**Kick-off: radio-controlled car that is also a quadcopter**

We are a consumer brand, and a contract maker will build this for us. Our customers drive toy cars and fly small drones. They want one toy that does both, changing over without stopping to convert it. We expect to sell 200,000 a year.

**What it must do**
- Drive forwards and backwards on hard floors at 0.8 m/s or more, and turn on the spot.
- Take off from its wheels and hover. At the cell's nominal 3.7 V, full throttle must lift at least 1.25 times the toy's weight.
- Fly for six minutes at an average draw of 19 W.
- Answer the handset at 50 m in the open.
- Show by its lamps which end is the front.

**Size and mass**
- No more than 260 mm wide and 270 mm long over the turning propellers, and 70 mm high, to suit the carton.
- 110 g ready to fly.
- At least 7 mm clear under the body, for rug edges and door strips.

**Use**
- Dry rooms, and outdoors on calm, dry days.
- It will be crashed. After a 1 m fall onto a hard floor, the owner should need to change a propeller at most.
- The owner changes a propeller with a small cross-head screwdriver, without opening the body.
- The owner swaps the cell by hand between flights, and charges it outside the toy.
- A switch that can be reached from outside cuts all power.

**What it must work with**
- Our 2.4 GHz handset.
- Our USB charging lead, which takes a single 3.7 V lithium cell with a two-pin BT2.0 plug.

Handset, charging lead and screwdriver are separate projects. Processes and suppliers are open.

**Design reasoning**

Positions are from the middle of the four rotors: x to the left, y to the rear, heights from the axles unless I say "above the floor".

**1. What flight asks**

My mass tally is shells, canopy and cover 42 g, propeller guard 12, rotor units 26, propellers 5.5, wheels 14.5, wheel drives 12, board and small parts 9, cell 17: 138 g. That is over the 110 g asked, so I size the lift for 138 g. Each rotor carries 0.138 × 9.81 / 4 = 0.34 N in a hover.

**2. Rotors above the wheels, not inside them**

Propellers ringed by the wheels would save parts. But a 70 mm height holds a blade of some 60 mm, and ideal hover power rises as diameter falls: 114 / 60 = 1.9 times that of a 114 mm propeller. I put the rotors flat above the wheels.

Rotors stand at x ±59 and y ±63.5. The 114 mm propellers then pass about 4 mm apart side by side. A 126 mm propeller would still fit the width (130 + 126 = 256 mm) and save a tenth of the power, but its guard would not fit (256 + 12 = 268 mm), and it lengthens every beam of a body that is already too heavy.

The body is an H: a front wing and a rear beam joined by a spine for cell and board.

Hands and faces come close to the blades, so one hoop guards the outer sweep of all four propellers. It is 7 mm high and 1.2 mm thick, and stands 2.5 mm off the tips. It is moulded with the upper shell, on a mast and two arms at each corner. The arms pass over the wheels and under the blades.

**3. Turning a large propeller with a small motor**

A propeller needs an estimated 3.34 mN·m at 6,170 rpm to hover. An 8 × 16 mm coreless motor gives 0.75 mN·m continuously, so direct drive fails by a factor of 4.5. A 10-tooth pinion and 50-tooth gear of module 0.3 give 0.75 × 5 × 0.9 = 3.4 mN·m. At 7,500 rpm the need is 3.34 × (7,500 / 6,170)² = 4.9, against a peak of 1.15 × 5 × 0.9 = 5.2.

The shaft is 1.95 mm steel in two oil-filled bronze bushes, whose outer faces are 17.6 mm apart. Lift pulls the gear's hub against the lower bush. At rest a collar sits on the upper one, with 0.3 mm of end play.

One nylon pod holds bushes and motor, so one moulding fixes the gear centres at 9.05 mm. Diagonal rotors turn alike, so propellers and motors come in two hands.

**4. Steering without a steering gear**

Pivoting front wheels need a servo, two knuckles and a link, and still a drive motor. Instead each rear wheel has its own reversible 6 × 14 mm motor, and the car steers by their difference. Rear treads are soft TPE for grip; front wheels are hard ABS so that they slide sideways.

Three stages give (34/9)² × 40/9 = 63.4 to 1. At 0.1 mN·m the wheel gets 0.1 × 63.4 × 0.9³ = 4.6 mN·m, or 0.23 N at its 20 mm radius. I estimate that a turn on the spot asks 0.19 N. At 30,000 motor rpm the car does 0.99 m/s.

Each front axle runs in two bearings that span 19.6 mm, so the wheel does not rock as it slides.

**5. A seam through the axles**

The shells part at axle height, 20 mm above the floor. Each outer axle bearing is then half in each shell and needs no slide in the mould. Screws beside these bearings hold them shut. Walls are 0.9 mm ABS.

**6. Cell, current and stopping**

19 W at 3.7 V is 5.1 A, or 0.51 Ah in six minutes. A 650 mAh pouch of 25 × 43 × 8 mm covers it. It lies in the belly behind a cover that slides on four hooks a side and latches with a sprung tongue. The lowest rails are 8.3 mm above the floor.

The controller holds each rotor to 2 A. Four of them with logic and lamps draw 8.1 A, under the plug's 9 A and the cell's 10 A cut-out. Both wheel motors reversing would add 1.2 A and make 9.3 A, over the plug's rating, so the firmware must hold them off at full throttle. A slide switch through the belly works the supply transistors, which cut drives and logic.

Rotor leads are 26 AWG on 3 A plugs, and lamps and wheel motors have 30 AWG pairs. Forks in the lower shell hold them on their way to the board. A tube on each gearbox keeps the tail lamp's leads off the turning axle. The aerial is a 31 mm quarter wave under the roof.

**7. Making 200,000 a year**

- Injection moulded, ABS: shells, canopy, battery cover, switch knob, front wheels, rear hubs, wheel faces, gearbox halves. Vents and pod openings are formed by steel that shuts on the core, so they need no slides. Nor does the guard: its hoop and arms lie outside the shell's outline. Its masts run down to the seam and are wider than the round axle bosses, since feet that ended 2 mm higher would trap wedges up to 0.9 mm deep. Under each arm, a pad on the mast is drafted for steel that leaves downward. The hoop has gates of its own.
- Injection moulded, nylon: pods, pinions, compound gears. Acetal: rotor gears, output gears, collars. Polypropylene: propellers. TPE: rear treads, moulded over their hubs.
- Gates stay off running faces, or lie 0.5 mm deep.
- Headed steel: rotor shafts and front axles. Rear axles are hard-drawn 1.8 mm wire, cut and knurled.
- Etched and soldered: the four-layer board. Die cut: the barometer's foam pad.
- Bought: motors, bushes, gear pins, cell, plugs, switch, lamps, 28 screws.

**8. Assembly**

1. Let the pods take up moisture, because nylon grows. Then press in bushes and motor with its pinion, put in shaft and gear from below, and press on the collar.
2. Cement the wheel faces. Press wheel and output gear onto each rear axle.
3. Slide lamps and front axles into the lower shell, and press on the front wheels.
4. Set each gearbox base on its posts, lay in motor, gears and axle, and screw down the lid.
5. Screw down the pods, matching motor hand to corner. Fit knob and board, and plug in the leads.
6. Close the shells with eight screws from below. Cement the canopy.
7. Screw on the propellers. Plug in the cell, stow it, and slide the cover shut.

For service, a propeller takes one screw from above. A worn motor is changed with its whole pod. That means taking off the propellers and upper shell first, which I accept to keep the pods' screws and leads covered.

**9. Against the brief**

| Target | Verdict |
|---|---|
| 260 × 270 mm over propellers | Met: 232 × 241, and 243 × 248 over the guard |
| 70 mm high | Met: 64 |
| 110 g | Missed: 138 by tally |
| 7 mm clearance | Met: 8.3 |
| 0.8 m/s, turn on the spot | To be tested: 0.99 m/s calculated; the turn has a fifth in hand by estimate |
| Lift 1.25 × weight at 3.7 V | To be tested: an estimated 7,000 rpm gives (7,000 / 6,170)² = 1.29 |
| Six minutes at 19 W | To be tested: uses 79% of the cell |
| Buyer's handset, 50 m range | To be tested, once the radio is matched to the handset's protocol, which I need from the buyer |
| Changing over without converting | Met in layout: wheels and rotors have their own motors, and nothing is refitted |
| 1 m fall | To be tested |
| Propeller change, body closed | Met: one screw |
| Cell swapped by hand, BT2.0 plug | Met in layout; the pull on the cover's latch is to be tested |
| Lamps | Met: two clear ahead, two red behind |
| Outside switch | Met: its knob stands 1.2 mm out of the belly, and both supplies are cut |
| Dry use | Met; nothing is sealed |
| 200,000 a year | Not shown: the processes suit it, but cavities and cycle times must be worked out, as for 4 × 200,000 = 800,000 pods |

Weak spots: the mass comes first, and the shells are the place to look. The guard closes the propellers' outer sweep only, and fingers can still reach the blades from above and below. That hazard stays open: the guard needs grilles over and under the blades, the upper ones removable so that a propeller can still be changed. I have yet to work out their mass and cost in lift. It is part of the upper shell and takes the first blow, so it must outlast the 1 m fall. Its arms, 1.4 mm thick at the root, have to be calculated for those 0.138 × 9.81 × 1 = 1.35 J. Continuous torque carries 138 × 3.375 / 3.34 = 139 g, which leaves nothing for the grilles or for an error in the estimated 3.34, so the motors' heat must be measured in a hover with the grilles on. Even 0.6 mm walls would save only a third of the shells' 42 g, so I ask the buyer: will 138 g plus the grilles do? Safe protection of a blocked rotor is missed: it rests on firmware, and the winding would take 6 A at a standstill. The shunt through which the controller reads each rotor's current must also work a cut-out that needs no firmware and shuts the rotor off before its winding overheats; that is to be tested. Its trip current and delay have still to be worked out, from the time in which a blocked winding overheats. Current alone won't do, since a rotor blocked at a third of full throttle takes 6 / 3 = 2 A, no more than one in full flight. On deep carpet the turn may ask more than the wheel motors give.

The model that follows doesn't have this cut-out or the grilles yet. I hold its release for both, and for the buyer's answer on mass.

design.py (build123d, millimetres) builds the pieces and their assembly, and ends with product, the parts list, where each made piece names the folder of its shop programs. Its other words: bodies: what moves as one, the first standing still; joins: how the copies of a body hold; joints: a tree, each at 0 in the pose drawn; after: joints that move first; holds_by: the pair that keeps a setting, or hand, or load; stops: copies that meet at the end of a range; couples: gears, screws, belts and cables; rolls: how it runs on the floor; cables: drawn only; order: each copy with the way it comes from, and how far; show: about six seconds of the product at work; comes_out: pulls right out; along: threaded on before the wire is fixed; limbs: a latch, tab or flap that bends as part of its piece; yearly: how many are made in a year; spec: the ratings, loads, sizes and flows of such a product; drives: what moves each axis; balances: it walks, flies, swims or balances. Part 1 of 3:

FILE: design.py
"""Radio-controlled flying car: four geared rotors and four wheels on an H-shaped body.

x runs to the car's left, y to its rear. Heights are measured from the seam between the shells, which is the level of the axles.
"""

import math
from functools import cache

from build123d import *


# ---- Layout
SEAM = 20  # seam above the floor, and the wheels' radius
AXLE_Y = 63.5  # axles and rotors, fore and aft of the middle
ROTOR_X = 59
WHEEL_X = 79.3  # middle of the tread
WALL = 0.9
DRAFT = 1.0
GATE_SUNK = 0.5  # a gate beside a face that runs or stops lies this deep, so that its vestige stays clear
FRONT, REAR, LEFT, RIGHT, UP, DOWN = -1, 1, 1, -1, 1, -1
CORNERS = {"front left": (LEFT, FRONT), "front right": (RIGHT, FRONT), "rear left": (LEFT, REAR), "rear right": (RIGHT, REAR)}

# ---- Skin
# Spine: y, half width at the seam, hollow of the flank, shoulder x, z and softness, canopy x and z, crown, belly and its fullness
SPINE = [
    (-94.5, 0.8, 0.25, 0.7, 0.5, 0.3, 0.45, 0.8, 0.9, 0.8, 0.6),
    (-93.9, 2.9, 0.25, 2.5, 2, 0.3, 1.6, 3.3, 3.7, 3, 0.6),
    (-92, 5.2, 0.25, 4.5, 3.8, 0.3, 2.7, 6.6, 7.4, 5.2, 0.6),
    (-88, 8, 0.25, 6.8, 6, 0.3, 3.7, 10.8, 12, 7.2, 0.6),
    (-80, 12.3, 0.25, 10.2, 8.5, 0.3, 5.3, 15.8, 17.4, 8.8, 0.6),
    (-68, 17.5, 0.25, 15, 11, 0.3, 8, 20.3, 22.3, 9.5, 0.65),
    (-54, 22, 0.25, 19.3, 12.5, 0.3, 10.5, 23.8, 26.3, 9.3, 0.72),
    (-38, 23.5, 0.4, 21.3, 13, 0.2, 11.8, 26.5, 29.3, 8.9, 0.78),
    (-18, 22, 0.9, 19.8, 13, 0.1, 11.8, 27.3, 30.5, 8.8, 0.8),
    (2, 20.6, 0.95, 18.6, 13.5, 0.08, 11, 26.3, 29.3, 8.5, 0.78),
    (20, 19.6, 0.95, 18, 14, 0.08, 10, 24.3, 27, 7.6, 0.7),
    (38, 19, 0.7, 17.6, 13.8, 0.1, 9.3, 21.6, 23.8, 7.8, 0.72),
    (54, 18, 0.25, 16, 11.8, 0.25, 8.5, 18, 19.8, 9, 0.8),
    (68, 15, 0.25, 13, 9, 0.3, 7.5, 14.2, 15.5, 9.2, 0.7),
    (79, 11.3, 0.25, 9.8, 6.8, 0.3, 6, 10.8, 11.8, 7.6, 0.6),
    (85, 7.3, 0.25, 6.4, 4.2, 0.3, 4, 6.7, 7.4, 5.2, 0.6),
    (87.4, 3.6, 0.25, 3.1, 2.1, 0.3, 2, 3.3, 3.7, 2.8, 0.6),
    (88, 0.8, 0.25, 0.7, 0.5, 0.3, 0.45, 0.8, 0.9, 0.7, 0.6),
]
# Front wing and rear beam, with u outward from the axle: x, round edge u, crown u and z, end of the flat top u,
# shoulder u and z, inward edge u, belly, the crease's place on the round and its step
BEAMS = {
    FRONT: [
        (0, 19.5, -2, 16.5, -15, -29, 10, -31, 8.8, 0.2, 0.1),
        (14, 18.3, -2, 16, -15, -28, 10, -30, 8.8, 0.23, 0.3),
        (23, 17.1, -2, 14.2, -13, -21.5, 8.5, -23, 8.7, 0.29, 0.4),
        (33, 15.5, -1.5, 12.4, -9.5, -15.3, 6.5, -16.1, 8.5, 0.45, 0.4),
        (44, 13.9, -0.5, 11.4, -7.5, -13, 5.3, -13.6, 8, 0.68, 0.2),
        (56, 12.8, 0, 11.2, -7, -12.6, 5, -13.2, 7.5, 0.7, 0),
        (68.5, 11.8, 0, 10.8, -6.5, -12.4, 5, -13, 7, 0.7, 0),
    ],
    REAR: [
        (0, 16, 3, 11.8, -8, -14.5, 5.5, -15.2, 8.6, 0.5, 0),
        (16, 15.4, 3, 11.7, -7.5, -13.8, 5.5, -14.5, 8.4, 0.5, 0),
        (30, 14.2, 2.5, 11.5, -6.5, -11.8, 5.3, -12.4, 7.8, 0.5, 0),
        (50, 12.6, 1.5, 11.2, -6, -11.2, 5, -11.7, 7, 0.5, 0),
        (71, 11.2, 1, 10.8, -5.5, -10.6, 5, -11.1, 6.4, 0.5, 0),
    ],
}
BEAM_END = [(4, 0), (2.6, 0), (1.6, 0), (0.8, 0.2), (0.2, 0.8), (0, 1.6)]  # rounded end: back from the tip, inward
SKIRT = 1.5  # each beam's loft runs this far past the seam before it is trimmed
BLEND_R = 7  # between the spine and the beams

# ---- Shell details
VENTS, VENT_W, VENT_PITCH = 4, 1.6, 3.6
VENT_ROWS = {UP: (48, 7.8, 4, 30), DOWN: (48.5, 5, 1.8, 25)}  # first slot's inner end x and u, sill, slant
VENT_STEP = 0.4  # each slot starts this much nearer the axle
DECK = [(11.3, 47), (10, 58), (6.5, 71)]  # edge of the louvred rear deck
LOUVRES, LOUVRE_Y, LOUVRE_PITCH, LOUVRE_W, LOUVRE_SLANT, DECK_H, DECK_RIB = 7, 50.8, 2.9, 1.6, 14, 0.5, 1.1
CREASE, CREASE_W, CREASE_H = [(16, -80), (25, -77.3), (34, -73.6), (43, -69.8)], 0.7, 0.3
SILL_LINE = [(0, -68), (6.6, -63.9), (16, -35), (17.1, -20), (16.3, 13.5)]  # lower edge of the canopy
ROOF_LINE = [(0, -38.5), (4.6, -35.4), (9.5, -15), (10, 13.5)]  # its upper edge
CANOPY_GAP, POD_GAP = 0.18, 0.15
PEG_D, PEG_L = 2, 2.7
CANOPY_PEGS = [(0, -54, 19), (12.7, -30, 14.5), (-12.7, -30, 14.5), (13.2, 7, 14.5), (-13.2, 7, 14.5)]  # x, y, seat
AXLE_BOSS_D, AXLE_BOSS_X = 6, 73.3
BEARING_X, BEARING_L = 55.2, 1.5  # a front axle's inner bearing: a bridge inboard of this place and a saddle outboard of it
LAMPS = {FRONT: (31, 10.4), REAR: (28, 9)}  # x, and u of the lamp's base
LAMP_Z, LAMP_D, LAMP_FLANGE, LAMP_LEAD = -2.9, 3, 1, 4  # seat for a T-1 (3 mm) LED
NOSE_HOLE_D, NOSE_HOLE_Z = 2.4, -2.6

# ---- Screws: 1.7 mm thread-forming, in 1.35 mm pilots
SCREW_D, SCREW_L, LONG_SCREW_L, HEAD_D, HEAD_H = 1.7, 5, 6, 3.2, 1.4
PILOT_D, PILOT_L, CLEAR_D, BOSS_D, WELL_D = 1.35, 4.9, 1.9, 3.6, 3.6
NEST = 0.6  # depth to which a boss nests in its mate
SPINE_SCREWS, END_SCREWS = [(5.2, -74, 9), (13, 38, 10)], [(65.5, -55.7, -1), (68, 56.1, -1)]  # the latter hold the axles' split bearings shut
SHELL_SCREWS = [(s * x, y, z) for x, y, z in SPINE_SCREWS + END_SCREWS for s in (LEFT, RIGHT)]
END_CORE_Z = 6.8  # the end screws' bosses are cored on to here, against sink marks
CHIN_X, CHIN_Y, CHIN_Z = 8.3, (-78.2, -69), -10.3  # oblong pad under the nose, round the two screw wells
LIP_ROWS, LIP_H = SPINE[8:11], 1.5  # tabs that locate the spine's seam

# Forks that hold the leads on their way from each pod to the board: x, y, the slot's floor, and its angle to y
FORKS = {FRONT: [(33, -59.9, 2.8, 90), (17.3, -48, 2, 0), (17.3, -28, 2, 0)], REAR: [(33, 59.9, 2.8, 90), (16, 48.5, 3.2, 0), (7, 34.5, 7.8, 0)]}
FORK_SLOT, FORK_DEPTH = 1.35, 3  # a rotor's pair goes in last, and wedges the thinner leads in

# ---- Battery bay, for a 802540 pouch cell with its protection board, and ahead of it a pocket for its plug and leads
CELL_W, CELL_L, CELL_H, CELL_FRONT = 25, 43, 8, -38.5
BAY_X, BAY_FRONT, BAY_REAR, BAY_MOUTH, BAY_TOP = 13, -55, 8, -9.3, -0.9
POCKET_REAR, POCKET_TOP, HATCH_L = CELL_FRONT - 1.2, 2.4, 8
PLUG_Y, PLUG_Z, PIGTAIL_X, PIGTAIL_Z = -50.5, -6, 7.5, 1.3  # the stowed plug, and the notches that grip the socket's leads
COVER_X, COVER_REAR, COVER_T, RAIL_X, RAIL_Z = 14.2, 10, 1.1, 14.4, -11.7
COVER_Z, COVER_FRONT = BAY_MOUTH - 0.1, BAY_FRONT - WALL - 0.1
HOOK_Z = COVER_Z - COVER_T - 0.1
HOOKS_Y, HOOK_L, BAY_WINDOWS_Y = (-46, -29, -12, 5), 6, (-27.5, -7.5)
LEAD_IN, NOSE_BREAK = 0.6, 0.15  # on the hooks and under the cover's nose, and on top of that nose
TONGUE_W, TONGUE_L, TONGUE_T, TONGUE_LIP, LATCH_ANGLE = 14, 17, 1.7, 2.8, -5.2
BARB_X, BARB_H = 4.3, 1  # the two barbs pass on either side of the switch's knob
NAIL_REAR, NAIL_TOP = 15.3, -5.5  # recess in the belly, under the tongue's lip

# ---- Board, switch and plugs
BOARD_W, BOARD_FRONT, BOARD_REAR, BOARD_T, BOARD_Z = 30, -24.5, 30.5, 0.8, 5.5
BOARD_SCREWS = [(s * 12, y) for y in (-21.5, 27.5) for s in (LEFT, RIGHT)]
BOARD_RESTS = [(s * 11, 4) for s in (LEFT, RIGHT)]  # they back the board while the plugs go in
ROTOR_SOCKET_X, SOCKET_X = 11.3, 12
ROTOR_SOCKET_Y, LAMP_SOCKET_Y, WHEEL_SOCKET_Y = {FRONT: -14.5, REAR: 20.5}, {FRONT: -7, REAR: -1}, 13
# Length, width, height, the plug's stand-out and the pins' pitch: JST XH, Molex PicoBlade and BT2.0, the last by estimate
XH, PICO, BT2 = (7.4, 5.75, 7, 2.8, 2.5), (4.25, 3.2, 4.2, 1.2, 1.25), (7, 4.4, 8, 6, 2.54)
PLUS_PAD, MINUS_PAD = (1.6, -21.8), (6.2, -21.8)  # the battery socket's red and black leads are soldered in here
SWITCH_AT, BAROMETER_AT = (0, 20), (3, 5.5)
LEAD_D, ROTOR_LEAD_D, BATTERY_LEAD_D = 0.5, 0.7, 1.2  # 30, 26 and 22 AWG, thin-walled
SWITCH_L, SWITCH_W, SWITCH_H, LEVER, LEVER_L, SWITCH_TRAVEL = 8.6, 3.7, 3.5, 1.5, 5, 2  # SS12D00G5
KNOB_L, KNOB_W, KNOB_SEAT, KNOB_FLANGE_Z, KNOB_TIP = 4.2, 4.1, -6, -4.7, -8.8
PAD, PAD_H = 7, 3

# ---- Gears
MODULE, PRESSURE_ANGLE, SHIFT, BACKLASH, CENTRE_PLAY = 0.3, 20, 0.3, 0.03, 0.05
ROTOR_PINION, ROTOR_GEAR = 10, 50
DRIVE_PINION, DRIVE_GEAR, OUTPUT_GEAR = 9, 34, 40
ROTOR_RATIO = ROTOR_GEAR / ROTOR_PINION
DRIVE_RATIO = (DRIVE_GEAR / DRIVE_PINION) ** 2 * OUTPUT_GEAR / DRIVE_PINION
BORE, SHAFT_D, GRIP = 2, 1.95, 0.05  # bearing bores, the shafts that run in them, and the interference of plastic hubs
REAR_AXLE_D, REAR_AXLE_POINT = 1.8, 0.2  # drawn wire, as sold
TIP_D = 1.8  # the rotor shaft's tip, whose knurl must pass through the bushes
PINION_GRIP, CRUSH = 0.02, 0.08  # on the motors' knurled shafts, and of the ribs that grip a wheel motor's can
CUP_CRUSH = 0.15  # of the ribs that grip a rotor motor's can, as moulded: the nylon cup grows with damp and heat
END_PLAY, ROTOR_PLAY = 0.15, 0.3  # the latter takes up the scatter of shaft, gear, pod and collar

# ---- Rotor pod, about the rotor's axis with +x outboard
MOTOR_X = -(MODULE * (ROTOR_PINION + ROTOR_GEAR) / 2 + CENTRE_PLAY)
ROTOR_MOTOR = (8, 16, 1, 4.3)  # can, length, shaft and its stand-out
POD_Z, MOTOR_Z, CUP_X, CUP_D, CUP_ROOF, CUP_TOP = 6.3, 5.7, -10, 11.8, 24.2, 25
TOWER_D, WINDOW_Z, WINDOW_H, RING_D, RING_TOP = 7.4, 17.5, 3, 6.2, 23.5
CUP_SLOTS, CUP_SLOT_W, CUP_SLOT_Z = {48: 4.7, 124: 5.05}, 2.5, 13.2  # on each side: angle, and nearest reach to the motor's axis
WINDOW_X, WINDOW_R, TOWER_RIBS = -3.3, 0.9, 6
PORT_X, PORT_W, PORT_Z = -6.4, 1.7, (13.8, 18.8)  # the motor shows through the outboard slots, under a band that ties the cup together
LEAD_X, LEAD_SLOT_W = -13.85, 2  # channel for the motor's leads
EAR_X, EAR_Y, EAR_R, EAR_SEAT, EAR_TOP = -17.2, 3.9, 2.7, 7.3, 8.3
TOE_X, TOE_Y, TOE_TOP = (7.15, 8.2), (3.7, 5.3), 7.9  # the shells hold the pod's outboard toe here
BUSH_D, BUSH_L, BUSH_PROUD, BUSH_GRIP = 4, 2, 0.2, 0.08
GEAR_Z, GEAR_W, WEB_SUNK, HUB_Z, SHAFT_HEAD_D, SHAFT_HEAD_H, SHAFT_TOP = 2.5, 2.2, 0.7, 2.2, 3.2, 0.8, 29.5
COLLAR_Z, COLLAR_D, SLEEVE_D, SLEEVE_FLATS, SLEEVE_TOP = RING_TOP + BUSH_PROUD, 4.8, 4.2, 3.65, 39

# ---- Propeller, from the top of its hub
PROP_Z, PROP_R, PROP_HUB_D, PROP_HUB_L = 43.8, 56.8, 6.5, 16.8
COLLAR_TOP = PROP_Z - PROP_HUB_L - END_PLAY  # the screw seats the propeller on the sleeve's end, clear of this shoulder
BLADE = [(3.5, 4.7), (PROP_R, 3.7), (PROP_R, -4.6), (16, -11.6)]  # leading edge at root and tip, trailing edge at tip and elbow
BLADE_Z, BLADE_DROOP, BLADE_CAMBER = -1.6, 2, 0.018
BLADE_SLOPE, BLADE_T = (0.32, 0.2), (1, 0.82)  # at the root and at the tip
BLADE_CHORD = (-1.04, -0.95, -0.85, -0.7, -0.4, 0, 0.4, 0.7, 0.85, 0.95, 1.04)  # the section's points, from the trailing edge at -1 to the leading one at 1
BLADE_EDGE, BLADE_ROOT = 0.35, 9  # both edges thin to this, except so near the hub; the feather is kept short so that it fills
PROP_ANGLES = {"front left": 51, "front right": 126, "rear left": 125, "rear right": 51}

# ---- Propeller guard: a hoop round all four, moulded with the upper shell
GUARD_R, GUARD_T, GUARD_Z, GUARD_H = 59.5, 1.2, 36.6, 7  # inside radius about each rotor, whose tips pass at 57
GUARD_ARMS, GUARD_ARM_X, GUARD_POST_D = {0: 1.32, 70: 3.7}, 72, 2.6  # where the arms meet the hoop, in degrees from outboard, and their pads' reach at the seam; their root; the posts that tie them to it
GUARD_PAD_W, GUARD_PAD_TOP = 1.44, 22.5  # under each arm, a pad covers the mast's face and the axle boss's end, and is drafted for steel that leaves downward
GUARD_ARM_Z = (21.5, 26), (32, 36)  # lower and upper edge at the root and at the hoop: above the wheel and below the blades
GUARD_MAST_X, GUARD_MAST_W, GUARD_MAST_Z = (65.5, 70.6, 72.9), 6.4, (0, 26.8)  # a channel, open inboard: its start, and its end wall. At the seam it is wider than the axle boss

# ---- Wheel, about its axis with +z outboard
TYRE_W, TYRE_CROWN, TYRE_INSIDE_R, RIBS, GROOVE = 8.4, 0.25, 18.5, 90, 0.45
TREAD_INSIDE_R, HOOP_T = 18.55, 1  # a rear wheel's soft tread, and the hoop that carries it
RIM_R, WEB_R, WEB_Z, SPOKES, SPOKE_W, SPOKE_Z = 16, 15.85, -0.6, 5, 1.1, -2.8
HOLE_D, HOLE_R, STUD_HOLE_D, STUD_HOLE_R, CAP_D = 8.4, 9.4, 1.2, 7, 7.4
WHEEL_HUB_D, WHEEL_GRIP, WHEEL_HUB_Z = 5, 0.03, AXLE_BOSS_X + 2 * END_PLAY - WHEEL_X
FACE_T, FACE_R, FLANGE_Z = 1, RIM_R - 0.1, TYRE_W / 2 - 1
FACE_PEG_D, FACE_PEG_R, FACE_PEG_ANGLE = 1.4, 14, 48
WHEEL_BORE_Z = WEB_Z - WALL  # the bore is blind, and the wheel is pressed on until its axle meets this floor
AXLE_END, STUB_HEAD_X = WHEEL_X + WHEEL_BORE_Z, BEARING_X - BEARING_L - END_PLAY
WHEEL_ANGLES = {"front left": -15, "front right": -23, "rear left": 7, "rear right": 3}

# ---- Wheel gearbox, from the car's centre line and the rear axle
WHEEL_MOTOR = (6, 14, 0.8, 3.6)
SECOND_Y = -MODULE * (DRIVE_PINION + OUTPUT_GEAR) / 2  # motor and second pin; the bearings' play gives these meshes their room
FIRST_Y = SECOND_Y - MODULE * (DRIVE_PINION + DRIVE_GEAR) / 2
BOX_X, BOX_WALL, BOX_SKIN, BOX_END, PIN_D, PIN_L = 0.3, 1.6, 0.95, 1.05, 1, 8
PINION_L, WHEEL_L, COMPOUND_L = 4, 1.5, 5.75
SECOND_X, FIRST_X = BOX_X + BOX_WALL + END_PLAY, 6  # inboard ends of the two compound gears
WHEEL_MOTOR_X = FIRST_X + COMPOUND_L + END_PLAY + BOX_WALL
BOX_SCREWS, BOX_EAR = [(16, 4.3), (3.1, -19.3)], 1.2
BOX_PEGS, BRIDGE_X, GUARD_X = [(19.9, 4.3), (2.2, -15.3)], (14, 21.5), 31  # to there a tube keeps the tail lamp's leads off the axle
OUTPUT_FLOOR = 1.2  # the output gear is pressed on until the axle meets the floor of its bore
DIMPLE_R, DIMPLE_D = 2.8, 1.6  # for a compound gear's gate


# ================================================================ Plain shapes


def lean(height, draft=DRAFT):
    return abs(height) * math.tan(math.radians(draft))


def post(at, d, z0, z1, draft=DRAFT):
    """A round post or hole, d across at z0, that grows by its draft toward z1."""
    base = Plane((at[0], at[1], z0), x_dir=(1, 0, 0), z_dir=(0, 0, z1 - z0))
    if not draft:
        return Solid.make_cylinder(d / 2, abs(z1 - z0), base)
    return Solid.make_cone(d / 2, d / 2 + lean(z1 - z0, draft), abs(z1 - z0), base)


def block(xs, ys, z0, z1, draft=DRAFT):
    """A block or pocket, xs by ys at z0, that grows by its draft toward z1."""
    (x0, x1), (y0, y1) = sorted(xs), sorted(ys)
    rims = [Wire.make_polygon([(x0 - g, y0 - g, z), (x1 + g, y0 - g, z), (x1 + g, y1 + g, z), (x0 - g, y1 + g, z)]) for z, g in ((z0, 0), (z1, lean(z1 - z0, draft)))]
    return Solid.make_loft(rims, ruled=True)


def rod(d, start, end):
    way = Vector(end) - Vector(start)
    return Solid.make_cylinder(d / 2, way.length, Plane(start, z_dir=way))


def about(middle, size):
    return middle - size / 2, middle + size / 2


def turned(outline):
    """The solid that an (r, z) outline sweeps about z."""
    with BuildPart() as part:
        with BuildSketch(Plane.XZ):
            Polygon(*outline, align=None)
        revolve(axis=Axis.Z)
    return part.part


def pilot(at, z, way):
    """A screw's pilot hole that starts at z, with a lead-in."""
    return post(at, PILOT_D, z, z + way * PILOT_L, 0).fuse(post(at, PILOT_D, z + way * 0.3, z, 35))


def teeth(count, shift):
    """The outline of an involute spur gear, with a tooth on +x."""
    pitch, pressure = MODULE * count / 2, math.radians(PRESSURE_ANGLE)
    base, tip, root = pitch * math.cos(pressure), pitch + MODULE * (1 + shift), pitch - MODULE * (1.25 - shift)
    involute = lambda angle: math.tan(angle) - angle
    at_pitch = (MODULE * (math.pi / 2 + 2 * shift * math.tan(pressure)) - BACKLASH) / (2 * pitch)
    half = lambda r: at_pitch + involute(pressure) - involute(math.acos(min(base / r, 1)))
    edges = []
    for k in range(count):
        spot = lambda r, side, tooth=k: Vector(r, 0).rotate(Axis.Z, 360 * tooth / count + side * math.degrees(half(r)))
        middle = (max(base, root) + tip) / 2
        edges += [
            Edge.make_three_point_arc(spot(root, -1), spot(middle, -1), spot(tip, -1)),
            Edge.make_line(spot(tip, -1), spot(tip, 1)),
            Edge.make_three_point_arc(spot(tip, 1), spot(middle, 1), spot(root, 1)),
            Edge.make_line(spot(root, 1), spot(root, -1, k + 1)),
        ]
    return Face(Wire(edges))


def meshed(count, angle, toward, mate):
    """The angle at which a gear of mate teeth meshes with one of count teeth that stands at angle."""
    return toward + 180 + 180 / mate - (angle - toward) * count / mate


# ================================================================ Skin


def even(rows, count, measure):
    """Rows at even steps, on curves that pass through the given ones and never overshoot them."""
    steps = [math.hypot(*(b[i] - a[i] for i in measure)) for a, b in zip(rows, rows[1:])]
    rates = [[(v - u) / h for u, v in zip(a, b)] for a, b, h in zip(rows, rows[1:], steps)]
    slopes = [rates[0], *([2 * p * q / (p + q) if p * q > 0 else 0 for p, q in zip(a, b)] for a, b in zip(rates, rates[1:])), rates[-1]]
    out = []
    for i in range(count):
        s, k = i * sum(steps) / (count - 1), 0
        while k < len(steps) - 1 and s > steps[k]:
            s, k = s - steps[k], k + 1
        t, h = s / steps[k], steps[k]
        weights = (1 + 2 * t) * (1 - t) ** 2, t * t * (3 - 2 * t), t * (1 - t) ** 2 * h, t * t * (t - 1) * h
        out.append([sum(w * v for w, v in zip(weights, column)) for column in zip(rows[k], rows[k + 1], slopes[k], slopes[k + 1])])
    return out


def between(a, b, share):
    return tuple(u + (v - u) * share for u, v in zip(a, b))


def spine_section(row, side, inside):
    """Control points across the spine: sill, hollow flank, shoulder and canopy above the seam, a full belly below it."""
    y, w, hollow, sx, sz, soft, cx, cz, crown, belly, full = row
    if side == UP:
        soft, draft = max(soft, 0.15 * inside), 0.012 * sz
        flank, shoulder, canopy = (w - (w - sx) * hollow, 0.5 * sz), (sx, sz), (cx, cz)
        half = [(w + draft, -0.25 * sz), (w, 0), (w - draft, 0.2 * sz), flank, between(shoulder, flank, 1.4 * soft)]
        half += [between(shoulder, canopy, 0.8 * soft), between(canopy, shoulder, 0.3), (0.55 * cx, crown - 0.12 * (crown - cz))]
    else:
        half = [(w + 0.015 * belly, -0.25 * belly), (w, 0), (w - 0.02 * belly, 0.25 * belly), (w * (0.72 + 0.28 * full), belly * (0.3 + 0.45 * full))]
        half += [(w * full, belly * (0.8 + 0.22 * full)), (0.45 * w * full, belly)]
    points = [*half, (0, crown if side == UP else belly), *((-x, z) for x, z in half[::-1])]
    return [Vector(x, y, side * z) for x, z in points]


def beam_section(row, side, end, inside):
    """Control points across a beam: round on its outward side, flat on top, chamfered on its inward side. The creases soften toward the spine."""
    x, edge, cu, crown, flat, su, sz, inner, belly, crease, step = row
    if side == UP:
        step, root = step * (not inside), 1 / (1 + (x / 31) ** 8)

        def on_round(share, sunk=0):
            turn = share * math.pi / 2
            return cu + (edge - cu - sunk * share / crease) * math.cos(turn) ** 0.95 - 0.15 * math.sin(2 * turn), (crown - sunk) * math.sin(turn)

        gap, soft = 0.045 + 0.025 * root, 0.22 if inside else 0.12 + 0.15 * root
        points = [(edge + 0.1, -SKIRT), (edge, 0), *(on_round((crease - gap) * k / 3, step * k / 3) for k in (1, 2, 3)), on_round(crease, step)]
        points += [on_round(crease + gap + (1 - crease - gap) * k / 3) for k in range(4)]
        top, shoulder, foot = (flat, crown - 0.15), (su, sz), (inner, 0)
        points += [between(top, points[-1], soft), top, between(top, shoulder, soft), between(shoulder, top, soft), shoulder]
        points += [between(shoulder, foot, 1.5 * soft), foot, between(foot, shoulder, -SKIRT / sz)]
    else:
        corner = (inner + 3.5, belly)
        points = [(edge + 0.1, -SKIRT), (edge, 0), (edge - 0.3, 0.25 * belly), (0.82 * edge, 0.66 * belly), (0.42 * edge, belly), (0, belly)]
        points += [between(corner, (0, belly), 0.3), corner, (inner + 0.4, 0.55 * belly), (inner + 0.15, 0.25 * belly), (inner, 0), (inner - 0.1, -SKIRT)]
    return [Vector(x, end * (AXLE_Y + u), side * z) for u, z in points]


def inset(net, wall):
    """Every control point moved inward by wall, square to the surface."""
    normals = []
    for i, row in enumerate(net):
        before, after = net[max(i - 1, 0)], net[min(i + 1, len(net) - 1)]
        legs = [(b - a).normalized() for a, b in zip(row, row[1:])]
        across = [(a + b) / 2 for a, b in zip([legs[0], *legs], [*legs, legs[-1]])]
        normals.append([way.cross(b - a).normalized() / way.length for way, a, b in zip(across, before, after)])
    i, j = len(net) // 2, len(net[0]) // 2
    wall *= -1 if normals[i][j].Z * net[i][j].Z > 0 else 1
    return [[p + n * wall for p, n in zip(*pair)] for pair in zip(net, normals)]


def lofted(net, axis, end_draft=0):
    """The solid through a net of control points, closed by flat ends across the axis."""
    wires, spans = [], len(net[0]) - 3
    for i, row in enumerate(net):
        if i in (0, len(net) - 1):
            level = sum(p.dot(axis) for p in row) / len(row)
            row = [p + axis * (level - p.dot(axis)) for p in row]
        row = [p - Vector(p.X * p.Z * end_draft, 0, 0) for p in row]
        wires.append(Wire([Edge.make_bspline(row, [0] * 3 + list(range(spans + 1)) + [spans] * 3, 3), Edge.make_line(row[-1], row[0])]))
    return Solid.make_loft(wires)


@cache
def spine(side, wall=0):
    net = [spine_section(row, side, wall > 0) for row in even(SPINE, 56, (0, 1, 1, 1, 8, 8))]
    return lofted(inset(net, wall) if wall else net, Vector(0, 1, 0))


@cache
def beam(end, side, wall=0):
    *half, last = [beam_section(row, side, end, wall > 0) for row in even(BEAMS[end], 12, (0,))]
    axle = Vector(last[0].X, end * AXLE_Y, 0)
    for back, inward in [(wall, 0)] if wall else BEAM_END:
        half.append([axle + (p - axle) * (1 - (inward - 0.06 * back) / 12) - Vector(back, 0, 0) for p in last])
    net = [[Vector(-p.X, p.Y, p.Z) for p in row] for row in half[:0:-1]] + half
    return lofted(inset(net, wall) if wall else net, Vector(1, 0, 0), side * lean(1, 1.5) / axle.X)


@cache
def hull(side, wall=0):
    """The body above or below the seam as one solid; with a wall, the room inside it."""
    with BuildPart() as part:
        add([spine(side, wall), beam(FRONT, side, wall), beam(REAR, side, wall)])
        split(bisect_by=Plane.XY, keep=Keep.TOP if side == UP else Keep.BOTTOM)
        fillet([e for e in part.edges() if abs((e @ 0.5).Z) > 1 and 3 < abs((e @ 0.5).X) < 40], BLEND_R)
    return part.part


# ================================================================ Shells


def pod_place(s, end):
    return Location((s * ROTOR_X, end * AXLE_Y, 0), (0, 0, 90 - 90 * s))


def pod_outline(grow=0):
    with BuildSketch() as sketch:
        with Locations((CUP_X, 0)):
            Circle(CUP_D / 2 + grow)
        with Locations((CUP_X / 2, 0)):
            SlotCenterToCenter(-CUP_X, TOWER_D + 2 * grow)
        fillet([v for v in sketch.vertices() if CUP_X < v.X < -1 and abs(v.Y) > 1], 2 - grow)
    return sketch.sketch


def vents(side):
    """Four slanting slots on each face of each beam end."""
    x, u, sill, slant = VENT_ROWS[side]
    with BuildPart() as slot:
        with BuildSketch(Plane.XY.offset(side * 13)):
            with Locations((6, 0)):
                SlotCenterToCenter(12, VENT_W + 2 * lean(13 - sill))
        extrude(amount=-side * (13 - sill), taper=DRAFT)
        fillet(slot.edges().group_by(Axis.Z)[0 if side == UP else -1], 0.6)
    places = [(s, end, face, k) for s, end in CORNERS.values() for face in (1, -1) for k in range(VENTS)]
    return [Location((s * (x + k * VENT_PITCH), end * AXLE_Y + face * (u - k * VENT_STEP), 0), (0, 0, face * (90 - s * slant))) * slot.part for s, end, face, k in places]


def axle_bosses(side):
    with BuildPart() as part:
        for s, end in CORNERS.values():
            length = AXLE_BOSS_X - BEAMS[end][-1][0] + WALL / 2
            with Locations(Plane((s * AXLE_BOSS_X, end * AXLE_Y, 0), z_dir=(-s, 0, 0))):
                Cone(AXLE_BOSS_D / 2 - 0.4, AXLE_BOSS_D / 2 + 0.4, length, align=(Align.CENTER, Align.CENTER, Align.MIN))
        split(bisect_by=Plane.XY, keep=Keep.TOP if side == UP else Keep.BOTTOM)
    return part.part


def axle_bores():
    """Half of each bearing lies in each shell."""
    bores = {FRONT: SHAFT_D + 0.1, REAR: REAR_AXLE_D + 0.15}
    return [rod(bores[end], (s * (ROTOR_X + 6), end * AXLE_Y, 0), (s * (AXLE_BOSS_X + 0.5), end * AXLE_Y, 0)) for s, end in CORNERS.values()]


def canopy_outline(gap=0):
    """Windscreen and side windows: a horseshoe round the roof."""
    with BuildSketch() as sketch:
        with BuildLine():
            for line in (SILL_LINE, ROOF_LINE):
                way = Vector(1, 0)
                for start, stop in zip(line, line[1:]):
                    way = TangentArc(start, stop, tangent=way) % 1
            Line(SILL_LINE[-1], ROOF_LINE[-1])
            mirror(about=Plane.YZ)
        make_face()
        fillet(sketch.vertices().group_by(Axis.Y)[-1], 1.8)
        if gap:
            offset(amount=-gap)
    return sketch.sketch


def canopy_window():
    """The opening, down to the seats of the canopy's pegs."""
    (_, front_y, front_z), (_, _, side_z) = CANOPY_PEGS[:2]
    with BuildPart() as part:
        extrude(Plane.XY.offset(side_z) * canopy_outline(), amount=25, dir=(0, 0, 1))
        add(block((-3, 3), (front_y - 20, front_y + 20), 0, front_z, 0), mode=Mode.SUBTRACT)
    return part.part


def rear_deck():
    """A raised plate with two banks of louvres beside a middle rib."""
    with BuildPart() as part:
        with BuildSketch(Plane.XY.offset(8)):
            with BuildSketch(mode=Mode.PRIVATE) as edge:
                Polygon(*DECK, *((-x, y) for x, y in DECK[::-1]), align=None)
                fillet(edge.vertices(), 2)
            with BuildSketch(mode=Mode.PRIVATE) as louvres:
                with Locations(*(Location((0, LOUVRE_Y + k * LOUVRE_PITCH), -LOUVRE_SLANT) for k in range(LOUVRES))):
                    Rectangle(30, LOUVRE_W)
                Polygon((DECK_RIB, DECK[0][1]), *((x - DECK_RIB, y) for x, y in DECK), (DECK_RIB, DECK[-1][1]), align=None, mode=Mode.INTERSECT)
                mirror(about=Plane.YZ)
            add(edge.sketch)
            add(louvres.sketch, mode=Mode.SUBTRACT)
        extrude(amount=20)
        add(spine(UP, -DECK_H), mode=Mode.INTERSECT)
    return part.part


def wing_creases():
    with BuildPart() as part:
        with BuildSketch(Plane.XY.offset(2)):
            with BuildLine():
                ahead, behind = (Spline(*((x, y + off) for x, y in CREASE)) for off in about(0, CREASE_W))
                Line(ahead @ 0, behind @ 0)
                Line(ahead @ 1, behind @ 1)
            make_face()
            mirror(about=Plane.YZ)
        extrude(amount=15, dir=(0, 0, 1))
        add(beam(FRONT, UP, -CREASE_H), mode=Mode.INTERSECT)
    return part.part


def propeller_guard():
    """A hoop round the propellers' outer sweep, on a mast and two arms at each corner."""
    reach, (inboard, pocket, outboard), (foot, top) = GUARD_R + GUARD_POST_D / 2 + 0.35, GUARD_MAST_X, GUARD_MAST_Z
    with BuildPart() as part:
        for grow, taper, mode in ((GUARD_T, DRAFT, Mode.ADD), (0, -DRAFT, Mode.SUBTRACT)):
            with BuildSketch(Plane.XY.offset(GUARD_Z)):
                RectangleRounded(2 * (ROTOR_X + GUARD_R + grow), 2 * (AXLE_Y + GUARD_R + grow), GUARD_R + grow)
            extrude(amount=GUARD_H, taper=taper, mode=mode)
        for s, end in CORNERS.values():
            mast = block((s * inboard, s * outboard), about(end * AXLE_Y, GUARD_MAST_W), top, foot, 0.6)
            add(mast.cut(block((s * (inboard - 5), s * pocket), about(end * AXLE_Y, GUARD_MAST_W - 2.2), foot - 1, top + 1, 0.6)))
            root = Vector(s * GUARD_ARM_X, end * AXLE_Y, 0)
            for angle, pad_reach in GUARD_ARMS.items():
                turn = math.radians(angle)
                tip = Vector(s * (ROTOR_X + reach * math.cos(turn)), end * (AXLE_Y + reach * math.sin(turn)), 0)
                way, spread = (tip - root).normalized(), lean(GUARD_PAD_TOP - foot, 0.6)
                beside, pad = way.cross(Vector(0, 0, 1)), []
                for z, half, out in ((foot, GUARD_PAD_W / 2 + spread, pad_reach), (GUARD_PAD_TOP, GUARD_PAD_W / 2, pad_reach + spread)):
                    pad.append(Wire.make_polygon([root + way * d + beside * w + Vector(0, 0, z) for d, w in ((0.3, -half), (0.3, half), (out, half), (out, -half))]))
                rims = []
                for at, (low, high) in zip((root, tip), GUARD_ARM_Z):
                    rims.append(Wire.make_polygon([at + beside * w + Vector(0, 0, z) for w, z in ((-0.7, low), (0.7, low), (0.6, high), (-0.6, high))]))
                add([Solid.make_loft(rims, ruled=True), Solid.make_loft(pad, ruled=True), post((tip.X, tip.Y), GUARD_POST_D, GUARD_Z + GUARD_H - 0.5, GUARD_ARM_Z[1][0] - 0.2)])
    return part.part


def upper_outside():
    with BuildPart() as part:
        add(hull(UP))
        add([rear_deck(), wing_creases(), axle_bosses(UP), propeller_guard()])
    return part.part


def upper_fittings():
    """Screw bosses, pads over the pods' toes, ribs behind the lamps, and ribs across the window with the sockets of the canopy's pegs"""
    with BuildPart() as fittings:
        add([post(at, BOSS_D, at[2], 30) for at in SHELL_SCREWS])
        add([block((s * x, s * WHEEL_X), about(y, 1.6), 0.3, 16, 0.6) for x, y, _ in END_SCREWS for s in (LEFT, RIGHT)])
        for s, end in CORNERS.values():
            add([block((s * (ROTOR_X + TOE_X[0]), s * WHEEL_X), [end * AXLE_Y + side * y for y in TOE_Y], TOE_TOP + 0.1, 16) for side in (1, -1)])
            x, u = LAMPS[end]
            # The pointed tip stands between the lamp's legs
            for width, back, out, zs, draft in ((1.6, 2.2, -0.35, (LAMP_Z - 1.2, LAMP_Z - 0.3), 10), (1.96, 2.4, -0.15, (LAMP_Z - 0.3, 16), 0.6), (0.9, 1, 8, (0.3, 16), 0.6)):
                add(block(about(s * x, width), (end * (AXLE_Y + u - back), end * (AXLE_Y + u + out)), *zs, draft))
        for x, y, z in CANOPY_PEGS:
            span = ((x * (0.38 if y < 0 else 0.62), x * 1.8), about(y, 0.9)) if x else (about(0, 0.9), (y - 18, y + 19))
            add([block(*span, z - PEG_L + 0.5, 32, 0.5), post((x, y), PEG_D + 2, z - PEG_L, z)])
    return fittings.part


def upper_openings():
    pods = [pod_place(s, end) * Solid.extrude(Plane.XY.offset(POD_Z) * pod_outline(POD_GAP).face(), (0, 0, 10)) for s, end in CORNERS.values()]
    sockets = [post((x, y), PEG_D, z - PEG_L - 1, z, 0).fuse(post((x, y), PEG_D, z - 0.3, z, 45)) for x, y, z in CANOPY_PEGS]
    return [*vents(UP), *pods, canopy_window().fuse(*sockets)]


def upper_holes():
    cores = [post(at, PILOT_D - 0.2, END_CORE_Z, 0, 0.6) for at in SHELL_SCREWS[-4:]]
    return [*axle_bores(), *(pilot(at, at[2], UP) for at in SHELL_SCREWS), *cores]


def make_upper_shell():
    fittings = upper_fittings()
    with BuildPart() as room:
        add(hull(UP, WALL))
        add(fittings, mode=Mode.SUBTRACT)
    with BuildPart() as shell:
        add(upper_outside())
        add(room.part, mode=Mode.SUBTRACT)
        add(fittings.split(Plane.XY, Keep.BOTTOM))
        add(upper_openings(), mode=Mode.SUBTRACT)
        add(upper_holes(), mode=Mode.SUBTRACT)
    return shell.part


def make_canopy():
    with BuildPart() as room:
        add(spine(UP, WALL))
        for x, y, z in CANOPY_PEGS:
            r, tip = PEG_D / 2 - 0.1, z - PEG_L
            add([post((x, y), PEG_D + 0.7, z, 32, 1.5), Pos(x, y) * turned([(0, tip), (r - 0.2, tip), (r, tip + 0.4), (r, z), (0, z)])], mode=Mode.SUBTRACT)
    with BuildPart() as canopy:
        extrude(Plane.XY.offset(10) * canopy_outline(CANOPY_GAP), amount=25, dir=(0, 0, 1))
        add(spine(UP), mode=Mode.INTERSECT)
        add(room.part, mode=Mode.SUBTRACT)
    return canopy.part


POD_SCREWS = [(s * (ROTOR_X + EAR_X), end * AXLE_Y + side * EAR_Y) for s, end in CORNERS.values() for side in (1, -1)]
GEARBOX_SCREWS = [(s * x, AXLE_Y + y) for s in (LEFT, RIGHT) for x, y in BOX_SCREWS]


def lamp_holes(end):
    x, u = LAMPS[end]
    holes = [rod(LAMP_D + 0.15, (s * x, end * (AXLE_Y + u + LAMP_FLANGE), LAMP_Z), (s * x, end * 120, LAMP_Z)) for s in (LEFT, RIGHT)]
    return holes + [rod(NOSE_HOLE_D, (0, -90, NOSE_HOLE_Z), (0, -120, NOSE_HOLE_Z))] * (end == FRONT)


def hook_windows():
    """The mould's steel passes through these to form the faces on which the battery cover slides, each with a lead-in at its rear end."""
    with BuildPart() as window:
        add(block((BAY_X - 0.4, RAIL_X), about(0, HOOK_L), HOOK_Z, POCKET_TOP + 2, 0.6))
        with BuildSketch(Plane.YZ.offset(BAY_X - 0.4)):
            Polygon((HOOK_L / 2 - 2.5 * LEAD_IN, HOOK_Z), (HOOK_L / 2, HOOK_Z - LEAD_IN), (HOOK_L / 2, HOOK_Z), align=None)
        extrude(amount=RAIL_X - BAY_X + 0.4)
    return [Pos(0, y) * side for side in (window.part, window.part.mirror(Plane.YZ)) for y in HOOKS_Y]


def battery_bay():
    """The cell's room between two stops, and the taller pocket, whose roof has a hatch for the socket."""
    cell_rear, across = CELL_FRONT + CELL_L + 0.2, (-BAY_X - 1, BAY_X + 1)
    with BuildPart() as bay:
        add(block((-BAY_X + 0.2, BAY_X - 0.2), (BAY_FRONT, BAY_REAR), POCKET_TOP, BAY_MOUTH - 0.05))
        add(block(across, (POCKET_REAR, BAY_REAR + 1), BAY_TOP, POCKET_TOP + 1), mode=Mode.SUBTRACT)
        stops = (about(0, CELL_W / 2), (POCKET_REAR + 0.1, CELL_FRONT - 0.2)), (across, (cell_rear, cell_rear + 1))
        add([block(*stop, BAY_TOP - 2.5, BAY_TOP) for stop in stops], mode=Mode.SUBTRACT)
        add(block((-BAY_X + 0.25, BAY_X - 0.25), (POCKET_REAR - 0.2, POCKET_REAR - HATCH_L), POCKET_TOP + WALL + 0.1, POCKET_TOP - 0.1))
        add([block(about(0, 22), about(y, 18), BAY_TOP + WALL + 0.1, BAY_TOP - 0.1) for y in BAY_WINDOWS_Y])
    return bay.part


def inner_bearing_slot(s, side):
    """Open upward over a front axle's saddle, or downward, through the belly, under its bridge. Together the two close the bore."""
    r, far = SHAFT_D / 2 + 0.05, 3 if side == UP else -9
    xs = [s * x for x in (BEARING_X - side * 0.05, BEARING_X + side * (BEARING_L + 0.4))]
    return block(xs, about(-AXLE_Y, 2 * r), 0, far, 0.6).fuse(rod(2 * r, *((x, -AXLE_Y, 0) for x in xs)))


def lower_openings():
    wells = [post(at, WELL_D, at[2] - WALL, -13, 0.6) for at in SHELL_SCREWS]
    knob = block(about(SWITCH_AT[0], KNOB_L + SWITCH_TRAVEL + 0.8), about(SWITCH_AT[1], KNOB_W + 0.3), KNOB_SEAT, -10)
    nail = block(about(0, TONGUE_W), (COVER_REAR + 0.4, NAIL_REAR), NAIL_TOP, -10, 2)
    return [*vents(DOWN), *wells, battery_bay(), knob, nail, *(inner_bearing_slot(s, DOWN) for s in (LEFT, RIGHT))]


def battery_rails():
    """The bay's mouth, with a rail along each side and across the front, and the hooks that carry the cover."""
    outside, front = RAIL_X + WALL, COVER_FRONT - 0.1
    with BuildPart() as part:
        add(block((-outside, outside), (front - WALL, COVER_REAR), RAIL_Z, -4.5, 2))
        add(block((-RAIL_X, RAIL_X), (front, COVER_REAR + 2), BAY_MOUTH, RAIL_Z - 1, 0), mode=Mode.SUBTRACT)
        add([block((s * (BAY_X + 0.2), s * outside), about(y, HOOK_L - 0.4), RAIL_Z, HOOK_Z, 0) for s in (LEFT, RIGHT) for y in HOOKS_Y])
    return part.part


def chin(wall=0):
    return block(about(0, 2 * (CHIN_X - wall)), (CHIN_Y[0] + wall, CHIN_Y[1] - wall), CHIN_Z + wall, -5, 3)


def lower_outside():
    with BuildPart() as part:
        add(hull(DOWN))
        add([axle_bosses(DOWN), battery_rails(), chin()])
    return part.part


def lower_inside():
    with BuildPart() as part:
        add([hull(DOWN, WALL), chin(WALL)])
    return part.part


def fork(floor):
    """A rib with a slot for leads that pass along y, and a lead-in."""
    top = floor + FORK_DEPTH
    with BuildPart() as part:
        add(block(about(0, FORK_SLOT + 2 * WALL), about(0, WALL), top, -10, 0.6))
        add([block(about(0, FORK_SLOT), about(0, 2), z, top, draft) for z, draft in ((floor, 0.5), (top - 0.6, 30))], mode=Mode.SUBTRACT)
    return part.part


def pod_rests(beam_end):
    """Two posts under a pod's toe, tied to the beam's end, and a rib that stops its motor from sliding down"""
    toes = [block(xs, [side * y for y in TOE_Y], z, -10, 0.6) for side in (1, -1) for xs, z in ((TOE_X, POD_Z), ((TOE_X[0] + 0.3, beam_end), -0.5))]
    return [*toes, block((MOTOR_X - 3.9, MOTOR_X - 1.2), about(2.9, 0.9), MOTOR_Z - END_PLAY, -10, 0.6)]


def lower_fittings():
    """The walls of bay and nail recess, screw posts, the board's rests, the front axles' inner bearings, the seats of pods, knob and lamps, the leads' forks and the seam's tabs"""
    with BuildPart() as fittings:
        add(block((-BAY_X - 0.7, BAY_X + 0.7), (BAY_FRONT - WALL, BAY_REAR + WALL), POCKET_TOP + WALL, -10))
        add(block((-BAY_X - 2, BAY_X + 2), (POCKET_REAR + WALL, BAY_REAR + 2), BAY_TOP + WALL, POCKET_TOP + 2), mode=Mode.SUBTRACT)
        add(block(about(0, TONGUE_W + 2 * WALL), (BAY_REAR, NAIL_REAR + WALL), NAIL_TOP + WALL, -10, 2))
        add([post(at, 1.8, BOARD_Z, BAY_TOP) for at in BOARD_RESTS])
        add([post(at, WELL_D + 1.8, at[2] + NEST, -10, 0.6) for at in SHELL_SCREWS])
        add([post(at, BOSS_D, POD_Z, -10, 0.6) for at in POD_SCREWS])
        add([post(at, BOSS_D, -BOX_EAR, -10) for at in GEARBOX_SCREWS])
        add([post(at, BOSS_D, BOARD_Z, -10) for at in BOARD_SCREWS])
        add(block(about(SWITCH_AT[0], 12), about(SWITCH_AT[1], 7), KNOB_SEAT, -10))
        for s, end in CORNERS.values():
            x, u = LAMPS[end]
            add(block(about(s * x, LAMP_D + 2), (end * (AXLE_Y + u + LAMP_FLANGE + 0.1), end * (AXLE_Y + u + 8)), -0.3, -6))
            add([pod_place(s, end) * rest for rest in pod_rests(BEAMS[end][-1][0] - ROTOR_X)])
            add([Location((s * x, y, 0), (0, 0, angle)) * fork(floor) for x, y, floor, angle in FORKS[end]])
        add([block(about(s * BEARING_X, 2 * BEARING_L), about(-AXLE_Y, BORE + 2 * WALL), BORE / 2 + WALL, -10, 0.6) for s in (LEFT, RIGHT)])
        for y, width, *_ in LIP_ROWS:
            add([block((s * (width - 3), s * width), about(y, 0.9), 0, -9, 0.5) for s in (LEFT, RIGHT)])
            add([block((s * (width - 3), s * (width - WALL - 0.3)), about(y, 0.8), LIP_H, 0) for s in (LEFT, RIGHT)])
    return fittings.part


def lower_holes():
    nests = [post(at, BOSS_D + 0.2, at[2], at[2] + NEST + 0.1, 10).fuse(post(at, CLEAR_D, at[2] - 2, at[2], 0)) for at in SHELL_SCREWS]
    pilots = [pilot(at, z, DOWN) for screws, z in ((POD_SCREWS, POD_Z), (GEARBOX_SCREWS, -BOX_EAR), (BOARD_SCREWS, BOARD_Z)) for at in screws]
    wall, floor = (POCKET_REAR - 0.5, POCKET_REAR + WALL + 0.5), PIGTAIL_Z - BATTERY_LEAD_D / 2
    notches = [block(about(x, BATTERY_LEAD_D - 0.1), wall, floor, POCKET_TOP + 2, 0.6) for x in about(PIGTAIL_X, BT2[4])]
    return [*axle_bores(), *(inner_bearing_slot(s, UP) for s in (LEFT, RIGHT)), *hook_windows(), *notches, *nests, *pilots]


def make_lower_shell():
    fittings = lower_fittings()
    with BuildPart() as room:
        add(lower_inside())
        add(fittings, mode=Mode.SUBTRACT)
    with BuildPart() as shell:
        add(lower_outside())
        add(room.part, mode=Mode.SUBTRACT)
        add(fittings.split(Plane.XY, Keep.TOP))
        add(lower_openings(), mode=Mode.SUBTRACT)
        add([*lower_holes(), *lamp_holes(FRONT), *lamp_holes(REAR)], mode=Mode.SUBTRACT)
    return shell.part


def make_battery_cover():
    """Slides off to the rear once a nail under the lip has pulled the tongue away from the belly"""
    root, outer, back, end = COVER_REAR - TONGUE_L, COVER_Z - COVER_T, COVER_Z - TONGUE_T, COVER_REAR + TONGUE_LIP
    with BuildPart() as cover:
        with BuildSketch(Plane.XY.offset(COVER_Z)) as plate:
            with Locations((0, COVER_FRONT)):
                Rectangle(2 * COVER_X, COVER_REAR - COVER_FRONT, align=(Align.CENTER, Align.MIN))
            chamfer(plate.vertices().group_by(Axis.Y)[0], LEAD_IN)
            with Locations(*((s * (TONGUE_W + 1.2) / 2, COVER_REAR) for s in (LEFT, RIGHT))):
                SlotOverall(2 * TONGUE_L, 1.2, rotation=90, mode=Mode.SUBTRACT)
            with Locations((0, COVER_FRONT)):  # for the gate
                SlotOverall(9, 2 * GATE_SUNK, mode=Mode.SUBTRACT)
        extrude(amount=-COVER_T)
        with BuildSketch(Plane.YZ):  # the nose's lead-in
            Polygon((COVER_FRONT, outer), (COVER_FRONT + 3 * LEAD_IN, outer), (COVER_FRONT, outer + LEAD_IN - 0.1), align=None)
            Polygon((COVER_FRONT, COVER_Z - NOSE_BREAK), (COVER_FRONT + LEAD_IN, COVER_Z), (COVER_FRONT, COVER_Z), align=None)
        extrude(amount=COVER_X, both=True, mode=Mode.SUBTRACT)
        with BuildSketch(Plane.YZ):  # tongue and lip
            Polygon(
                (root - 8, back), (COVER_REAR - 2, back), (COVER_REAR - 1, RAIL_Z), (end, RAIL_Z),
                (end, RAIL_Z + COVER_T), (COVER_REAR + 0.3, RAIL_Z + COVER_T), (COVER_REAR, COVER_Z), (root - 8, COVER_Z), align=None,
            )
        extrude(amount=TONGUE_W / 2, both=True)
        with BuildSketch(Plane.YZ.offset(BARB_X), Plane.YZ.offset(-TONGUE_W / 2)):
            Polygon((BAY_REAR - 3, COVER_Z), (BAY_REAR, COVER_Z), (BAY_REAR - 0.1, BAY_MOUTH + BARB_H), (BAY_REAR - 0.9, BAY_MOUTH + BARB_H), align=None)
        extrude(amount=TONGUE_W / 2 - BARB_X)
        # Thumb grip, between two ribs that stiffen the tongue's root
        edge, grip = TONGUE_W / 2 + 2, [root - 0.8 - 2.4 * k for k in range(4)]
        add([block(about(0, 2 * edge), about(y, 1.3), RAIL_Z + 0.1, COVER_Z - 0.5, 5) for y in grip])
        add([block(about(s * edge, 1.3), (grip[-1] - 0.4, COVER_REAR - 1), RAIL_Z, COVER_Z - 0.5, 5) for s in (LEFT, RIGHT)])
    return cover.part


def make_switch_knob():
    """Reaches from the switch's lever out through the belly"""
    top = BOARD_Z - SWITCH_H - 0.3
    with BuildPart() as knob:
        add(block(about(0, KNOB_L + 5.4), about(0, KNOB_W + 2.4), KNOB_SEAT + 0.05, KNOB_FLANGE_Z, 0))
        add([block(about(0, KNOB_L - 0.2), about(0, KNOB_W - 0.2), z, KNOB_SEAT + 0.5) for z in (top, KNOB_TIP)])
        add(block(about(0, LEVER + 0.15), about(0, LEVER + 0.15), KNOB_SEAT, top, 0.6), mode=Mode.SUBTRACT)
        add(block(about(0, LEVER + 0.2), about(0, LEVER + 0.2), top - 0.3, top, 35), mode=Mode.SUBTRACT)
    return knob.part


# ================================================================ Rotors


def pod_windows(side):
    """Half of the tower's window, and the port in the cup beside it, which one slide forms."""
    windows = []
    for xs, zs, r, start in (((WINDOW_X, 6), (WINDOW_Z, WINDOW_Z + WINDOW_H), WINDOW_R, 0), (about(PORT_X, PORT_W), PORT_Z, 0.6, 1.5)):
        with BuildPart() as window:
            with BuildSketch(Plane((0, side * start, 0), x_dir=(1, 0, 0), z_dir=(0, side, 0))):
                with Locations((sum(xs) / 2, -side * sum(zs) / 2)):
                    RectangleRounded(xs[1] - xs[0], zs[1] - zs[0], r)
            extrude(amount=CUP_D - start, taper=-DRAFT)
        windows.append(window.part)
    return windows


def pod_bores():
    """The motor's seat with the channel for its leads, and the lower bush's seat with the shaft's passage."""
    can, length, *_ = ROTOR_MOTOR
    top, seat, bush = MOTOR_Z + length, can / 2 - GRIP / 2, (BUSH_D - BUSH_GRIP) / 2
    shoulder = POD_Z - BUSH_PROUD + BUSH_L
    with BuildPart() as part:
        bore = [(0, POD_Z), (seat + 0.3, POD_Z), (seat + 0.12, top - 2.8), (seat, top - 2.5), (seat, top)]
        add(Pos(MOTOR_X, 0) * turned([*bore, (seat - 0.8, top), (seat - 0.9, CUP_ROOF), (0, CUP_ROOF)]))
        # Crush ribs centre the can in the drafted bore
        rib = turned([(0, POD_Z), (0.3, POD_Z), (0.6, POD_Z + 0.8), (0.75, top - 3), (0.75, top), (0, top)])
        add([Location((MOTOR_X, 0, 0), (0, 0, a)) * Pos((can - CUP_CRUSH) / 2 + 0.75, 0) * rib for a in (0, 83, -83, 152, -152)], mode=Mode.SUBTRACT)
        add(block((LEAD_X - 0.5, MOTOR_X - 0.5), about(0, LEAD_SLOT_W), CUP_ROOF, POD_Z, 0.6))
        add(turned([(0, POD_Z), (bush + 0.25, POD_Z), (bush, POD_Z + 0.3), (bush, shoulder), (1.7, shoulder), (1.55, WINDOW_Z + 0.5), (0, WINDOW_Z + 0.5)]))
        # The tower is hollow, between ribs that carry the bush
        hollow = Solid.make_cone(TOWER_D / 2 - 0.85, TOWER_D / 2 - 1.05, WINDOW_Z + 0.5 - POD_Z, Plane.XY.offset(POD_Z))
        hollow = hollow.cut(*(Rot(0, 0, k * 360 / TOWER_RIBS) * block((0, TOWER_D), about(0, 0.75), POD_Z, WINDOW_Z + 0.5, 0.6) for k in range(TOWER_RIBS)))
        add(hollow)
    return part.part

def cup_slot(reach):
    """A slot with a round bottom, which ends in a round notch in the cup's roof."""
    r = CUP_SLOT_W / 2 - lean(CUP_TOP - CUP_SLOT_Z)
    with BuildPart() as slot:
        add(block((reach, 8), about(0, 2 * r), CUP_SLOT_Z, CUP_TOP + 0.1))
        fillet(slot.edges().filter_by(Axis.X).group_by(Axis.Z)[0], r - 0.2)
        with BuildSketch(Plane.XY.offset(MOTOR_Z + ROTOR_MOTOR[1] + 0.9)):
            with Locations((5.4, 0)):
                SlotOverall(6, CUP_SLOT_W + 0.1)
        extrude(amount=3)
    return slot.part


def make_rotor_pod():
    """Nylon, which bears the bushes' oil and springs back from a crash. It takes up its moisture before bushes and motor are pressed in.

    Pod, motor and shaft are changed as one spare part.
    """
    seat = RING_TOP + BUSH_PROUD - BUSH_L
    with BuildPart() as pod:
        loft([Pos(0, 0, z) * pod_outline(-lean(z - POD_Z)) for z in (POD_Z, CUP_TOP)], ruled=True)
        fillet(pod.edges().group_by(Axis.Z)[-1], 0.7)
        add(block((-2.7, 10), (-5, 5), WINDOW_Z + 1, CUP_TOP + 1), mode=Mode.SUBTRACT)
        with BuildSketch(Plane.XY.offset(WINDOW_Z + 1)):  # the upper bearing's ring, which widens toward its root
            Circle(RING_D / 2)
            Polygon((WINDOW_X, -TOWER_D / 2 + 0.3), (0, -RING_D / 2), (0, RING_D / 2), (WINDOW_X, TOWER_D / 2 - 0.3), align=None)
        extrude(amount=RING_TOP - WINDOW_Z - 1, taper=DRAFT)
        # Foot, which nests on two posts of the lower shell
        with BuildSketch(Plane.XY.offset(POD_Z)):
            with Locations((EAR_X, 0)):
                SlotCenterToCenter(2 * EAR_Y, 2 * EAR_R, rotation=90)
            Polygon((EAR_X, -EAR_Y - EAR_R), (CUP_X, -CUP_D / 2 + 0.5), (CUP_X, CUP_D / 2 - 0.5), (EAR_X, EAR_Y + EAR_R), align=None)
        extrude(amount=EAR_TOP - POD_Z)
        with BuildSketch(Plane.XY.offset(POD_Z)) as toe:
            Polygon((0, -TOWER_D / 2 + 0.3), (TOE_X[1], -TOE_Y[1]), (TOE_X[1], TOE_Y[1]), (0, TOWER_D / 2 - 0.3), align=None)
            fillet(toe.vertices().group_by(Axis.X)[-1], 0.4)
        extrude(amount=TOE_TOP - POD_Z)
        for y in (EAR_Y, -EAR_Y):
            add(post((EAR_X, y), 2 * EAR_R - 0.1, POD_Z - NEST, POD_Z, 0))
            add([post((EAR_X, y), BOSS_D + 0.15, POD_Z, POD_Z - NEST, 8), post((EAR_X, y), CLEAR_D, POD_Z, EAR_SEAT, 0)], mode=Mode.SUBTRACT)
            add(post((EAR_X, y), HEAD_D + 0.3, EAR_SEAT, EAR_TOP), mode=Mode.SUBTRACT)
        add([*pod_windows(1), *pod_windows(-1), pod_bores()], mode=Mode.SUBTRACT)
        add([Location((MOTOR_X, 0, 0), (0, 0, s * angle)) * cup_slot(reach) for angle, reach in CUP_SLOTS.items() for s in (1, -1)], mode=Mode.SUBTRACT)
        bush = (BUSH_D - BUSH_GRIP) / 2
        bore = [(0, WINDOW_Z + 1), (1.5, WINDOW_Z + 1), (1.5, seat), (bush, seat), (bush, RING_TOP - 0.3), (bush + 0.2, RING_TOP), (0, RING_TOP)]
        add(turned(bore), mode=Mode.SUBTRACT)
    return pod.part


def make_bush():
    with BuildPart() as bush:
        Cylinder(BUSH_D / 2, BUSH_L, align=(Align.CENTER, Align.CENTER, Align.MIN))
        chamfer(bush.edges().filter_by(GeomType.CIRCLE), 0.15)
        Hole(BORE / 2)
    return bush.part


def shaft_outline(length, head_d):
    """A headed shaft: the head's bearing face is at z = 0, and the shank points up."""
    r = SHAFT_D / 2
    head = [(0, -SHAFT_HEAD_H), (head_d / 2 - 0.2, -SHAFT_HEAD_H), (head_d / 2, 0.2 - SHAFT_HEAD_H), (head_d / 2, 0)]
    return [*head, (r, 0), (r, length - 0.3), (r - 0.2, length), (0, length)]


def rotor_shaft_outline():
    step, length, r = COLLAR_Z - HUB_Z, SHAFT_TOP - HUB_Z, TIP_D / 2
    return [*shaft_outline(length, SHAFT_HEAD_D)[:5], (SHAFT_D / 2, step - 0.2), (r, step), (r, length - 0.3), (r - 0.2, length), (0, length)]


def make_rotor_shaft():
    """Knurled under the gear, and on its thinner tip under the collar"""
    return turned(rotor_shaft_outline())


def hub_bore(d, z0, z1):
    """A through bore with a lead-in at each end."""
    r, lead = d / 2, min(0.25, d / 8)
    return turned([(0, z0), (r + lead, z0), (r, z0 + lead), (r, z1 - lead), (r + lead, z1), (0, z1)])


def blind_bore(d, mouth, floor):
    """A bore whose floor stops the shaft that is pressed in, with a lead-in."""
    return post((0, 0), d, floor, mouth, 0).fuse(post((0, 0), d, mouth + math.copysign(0.4, floor - mouth), mouth, 30))
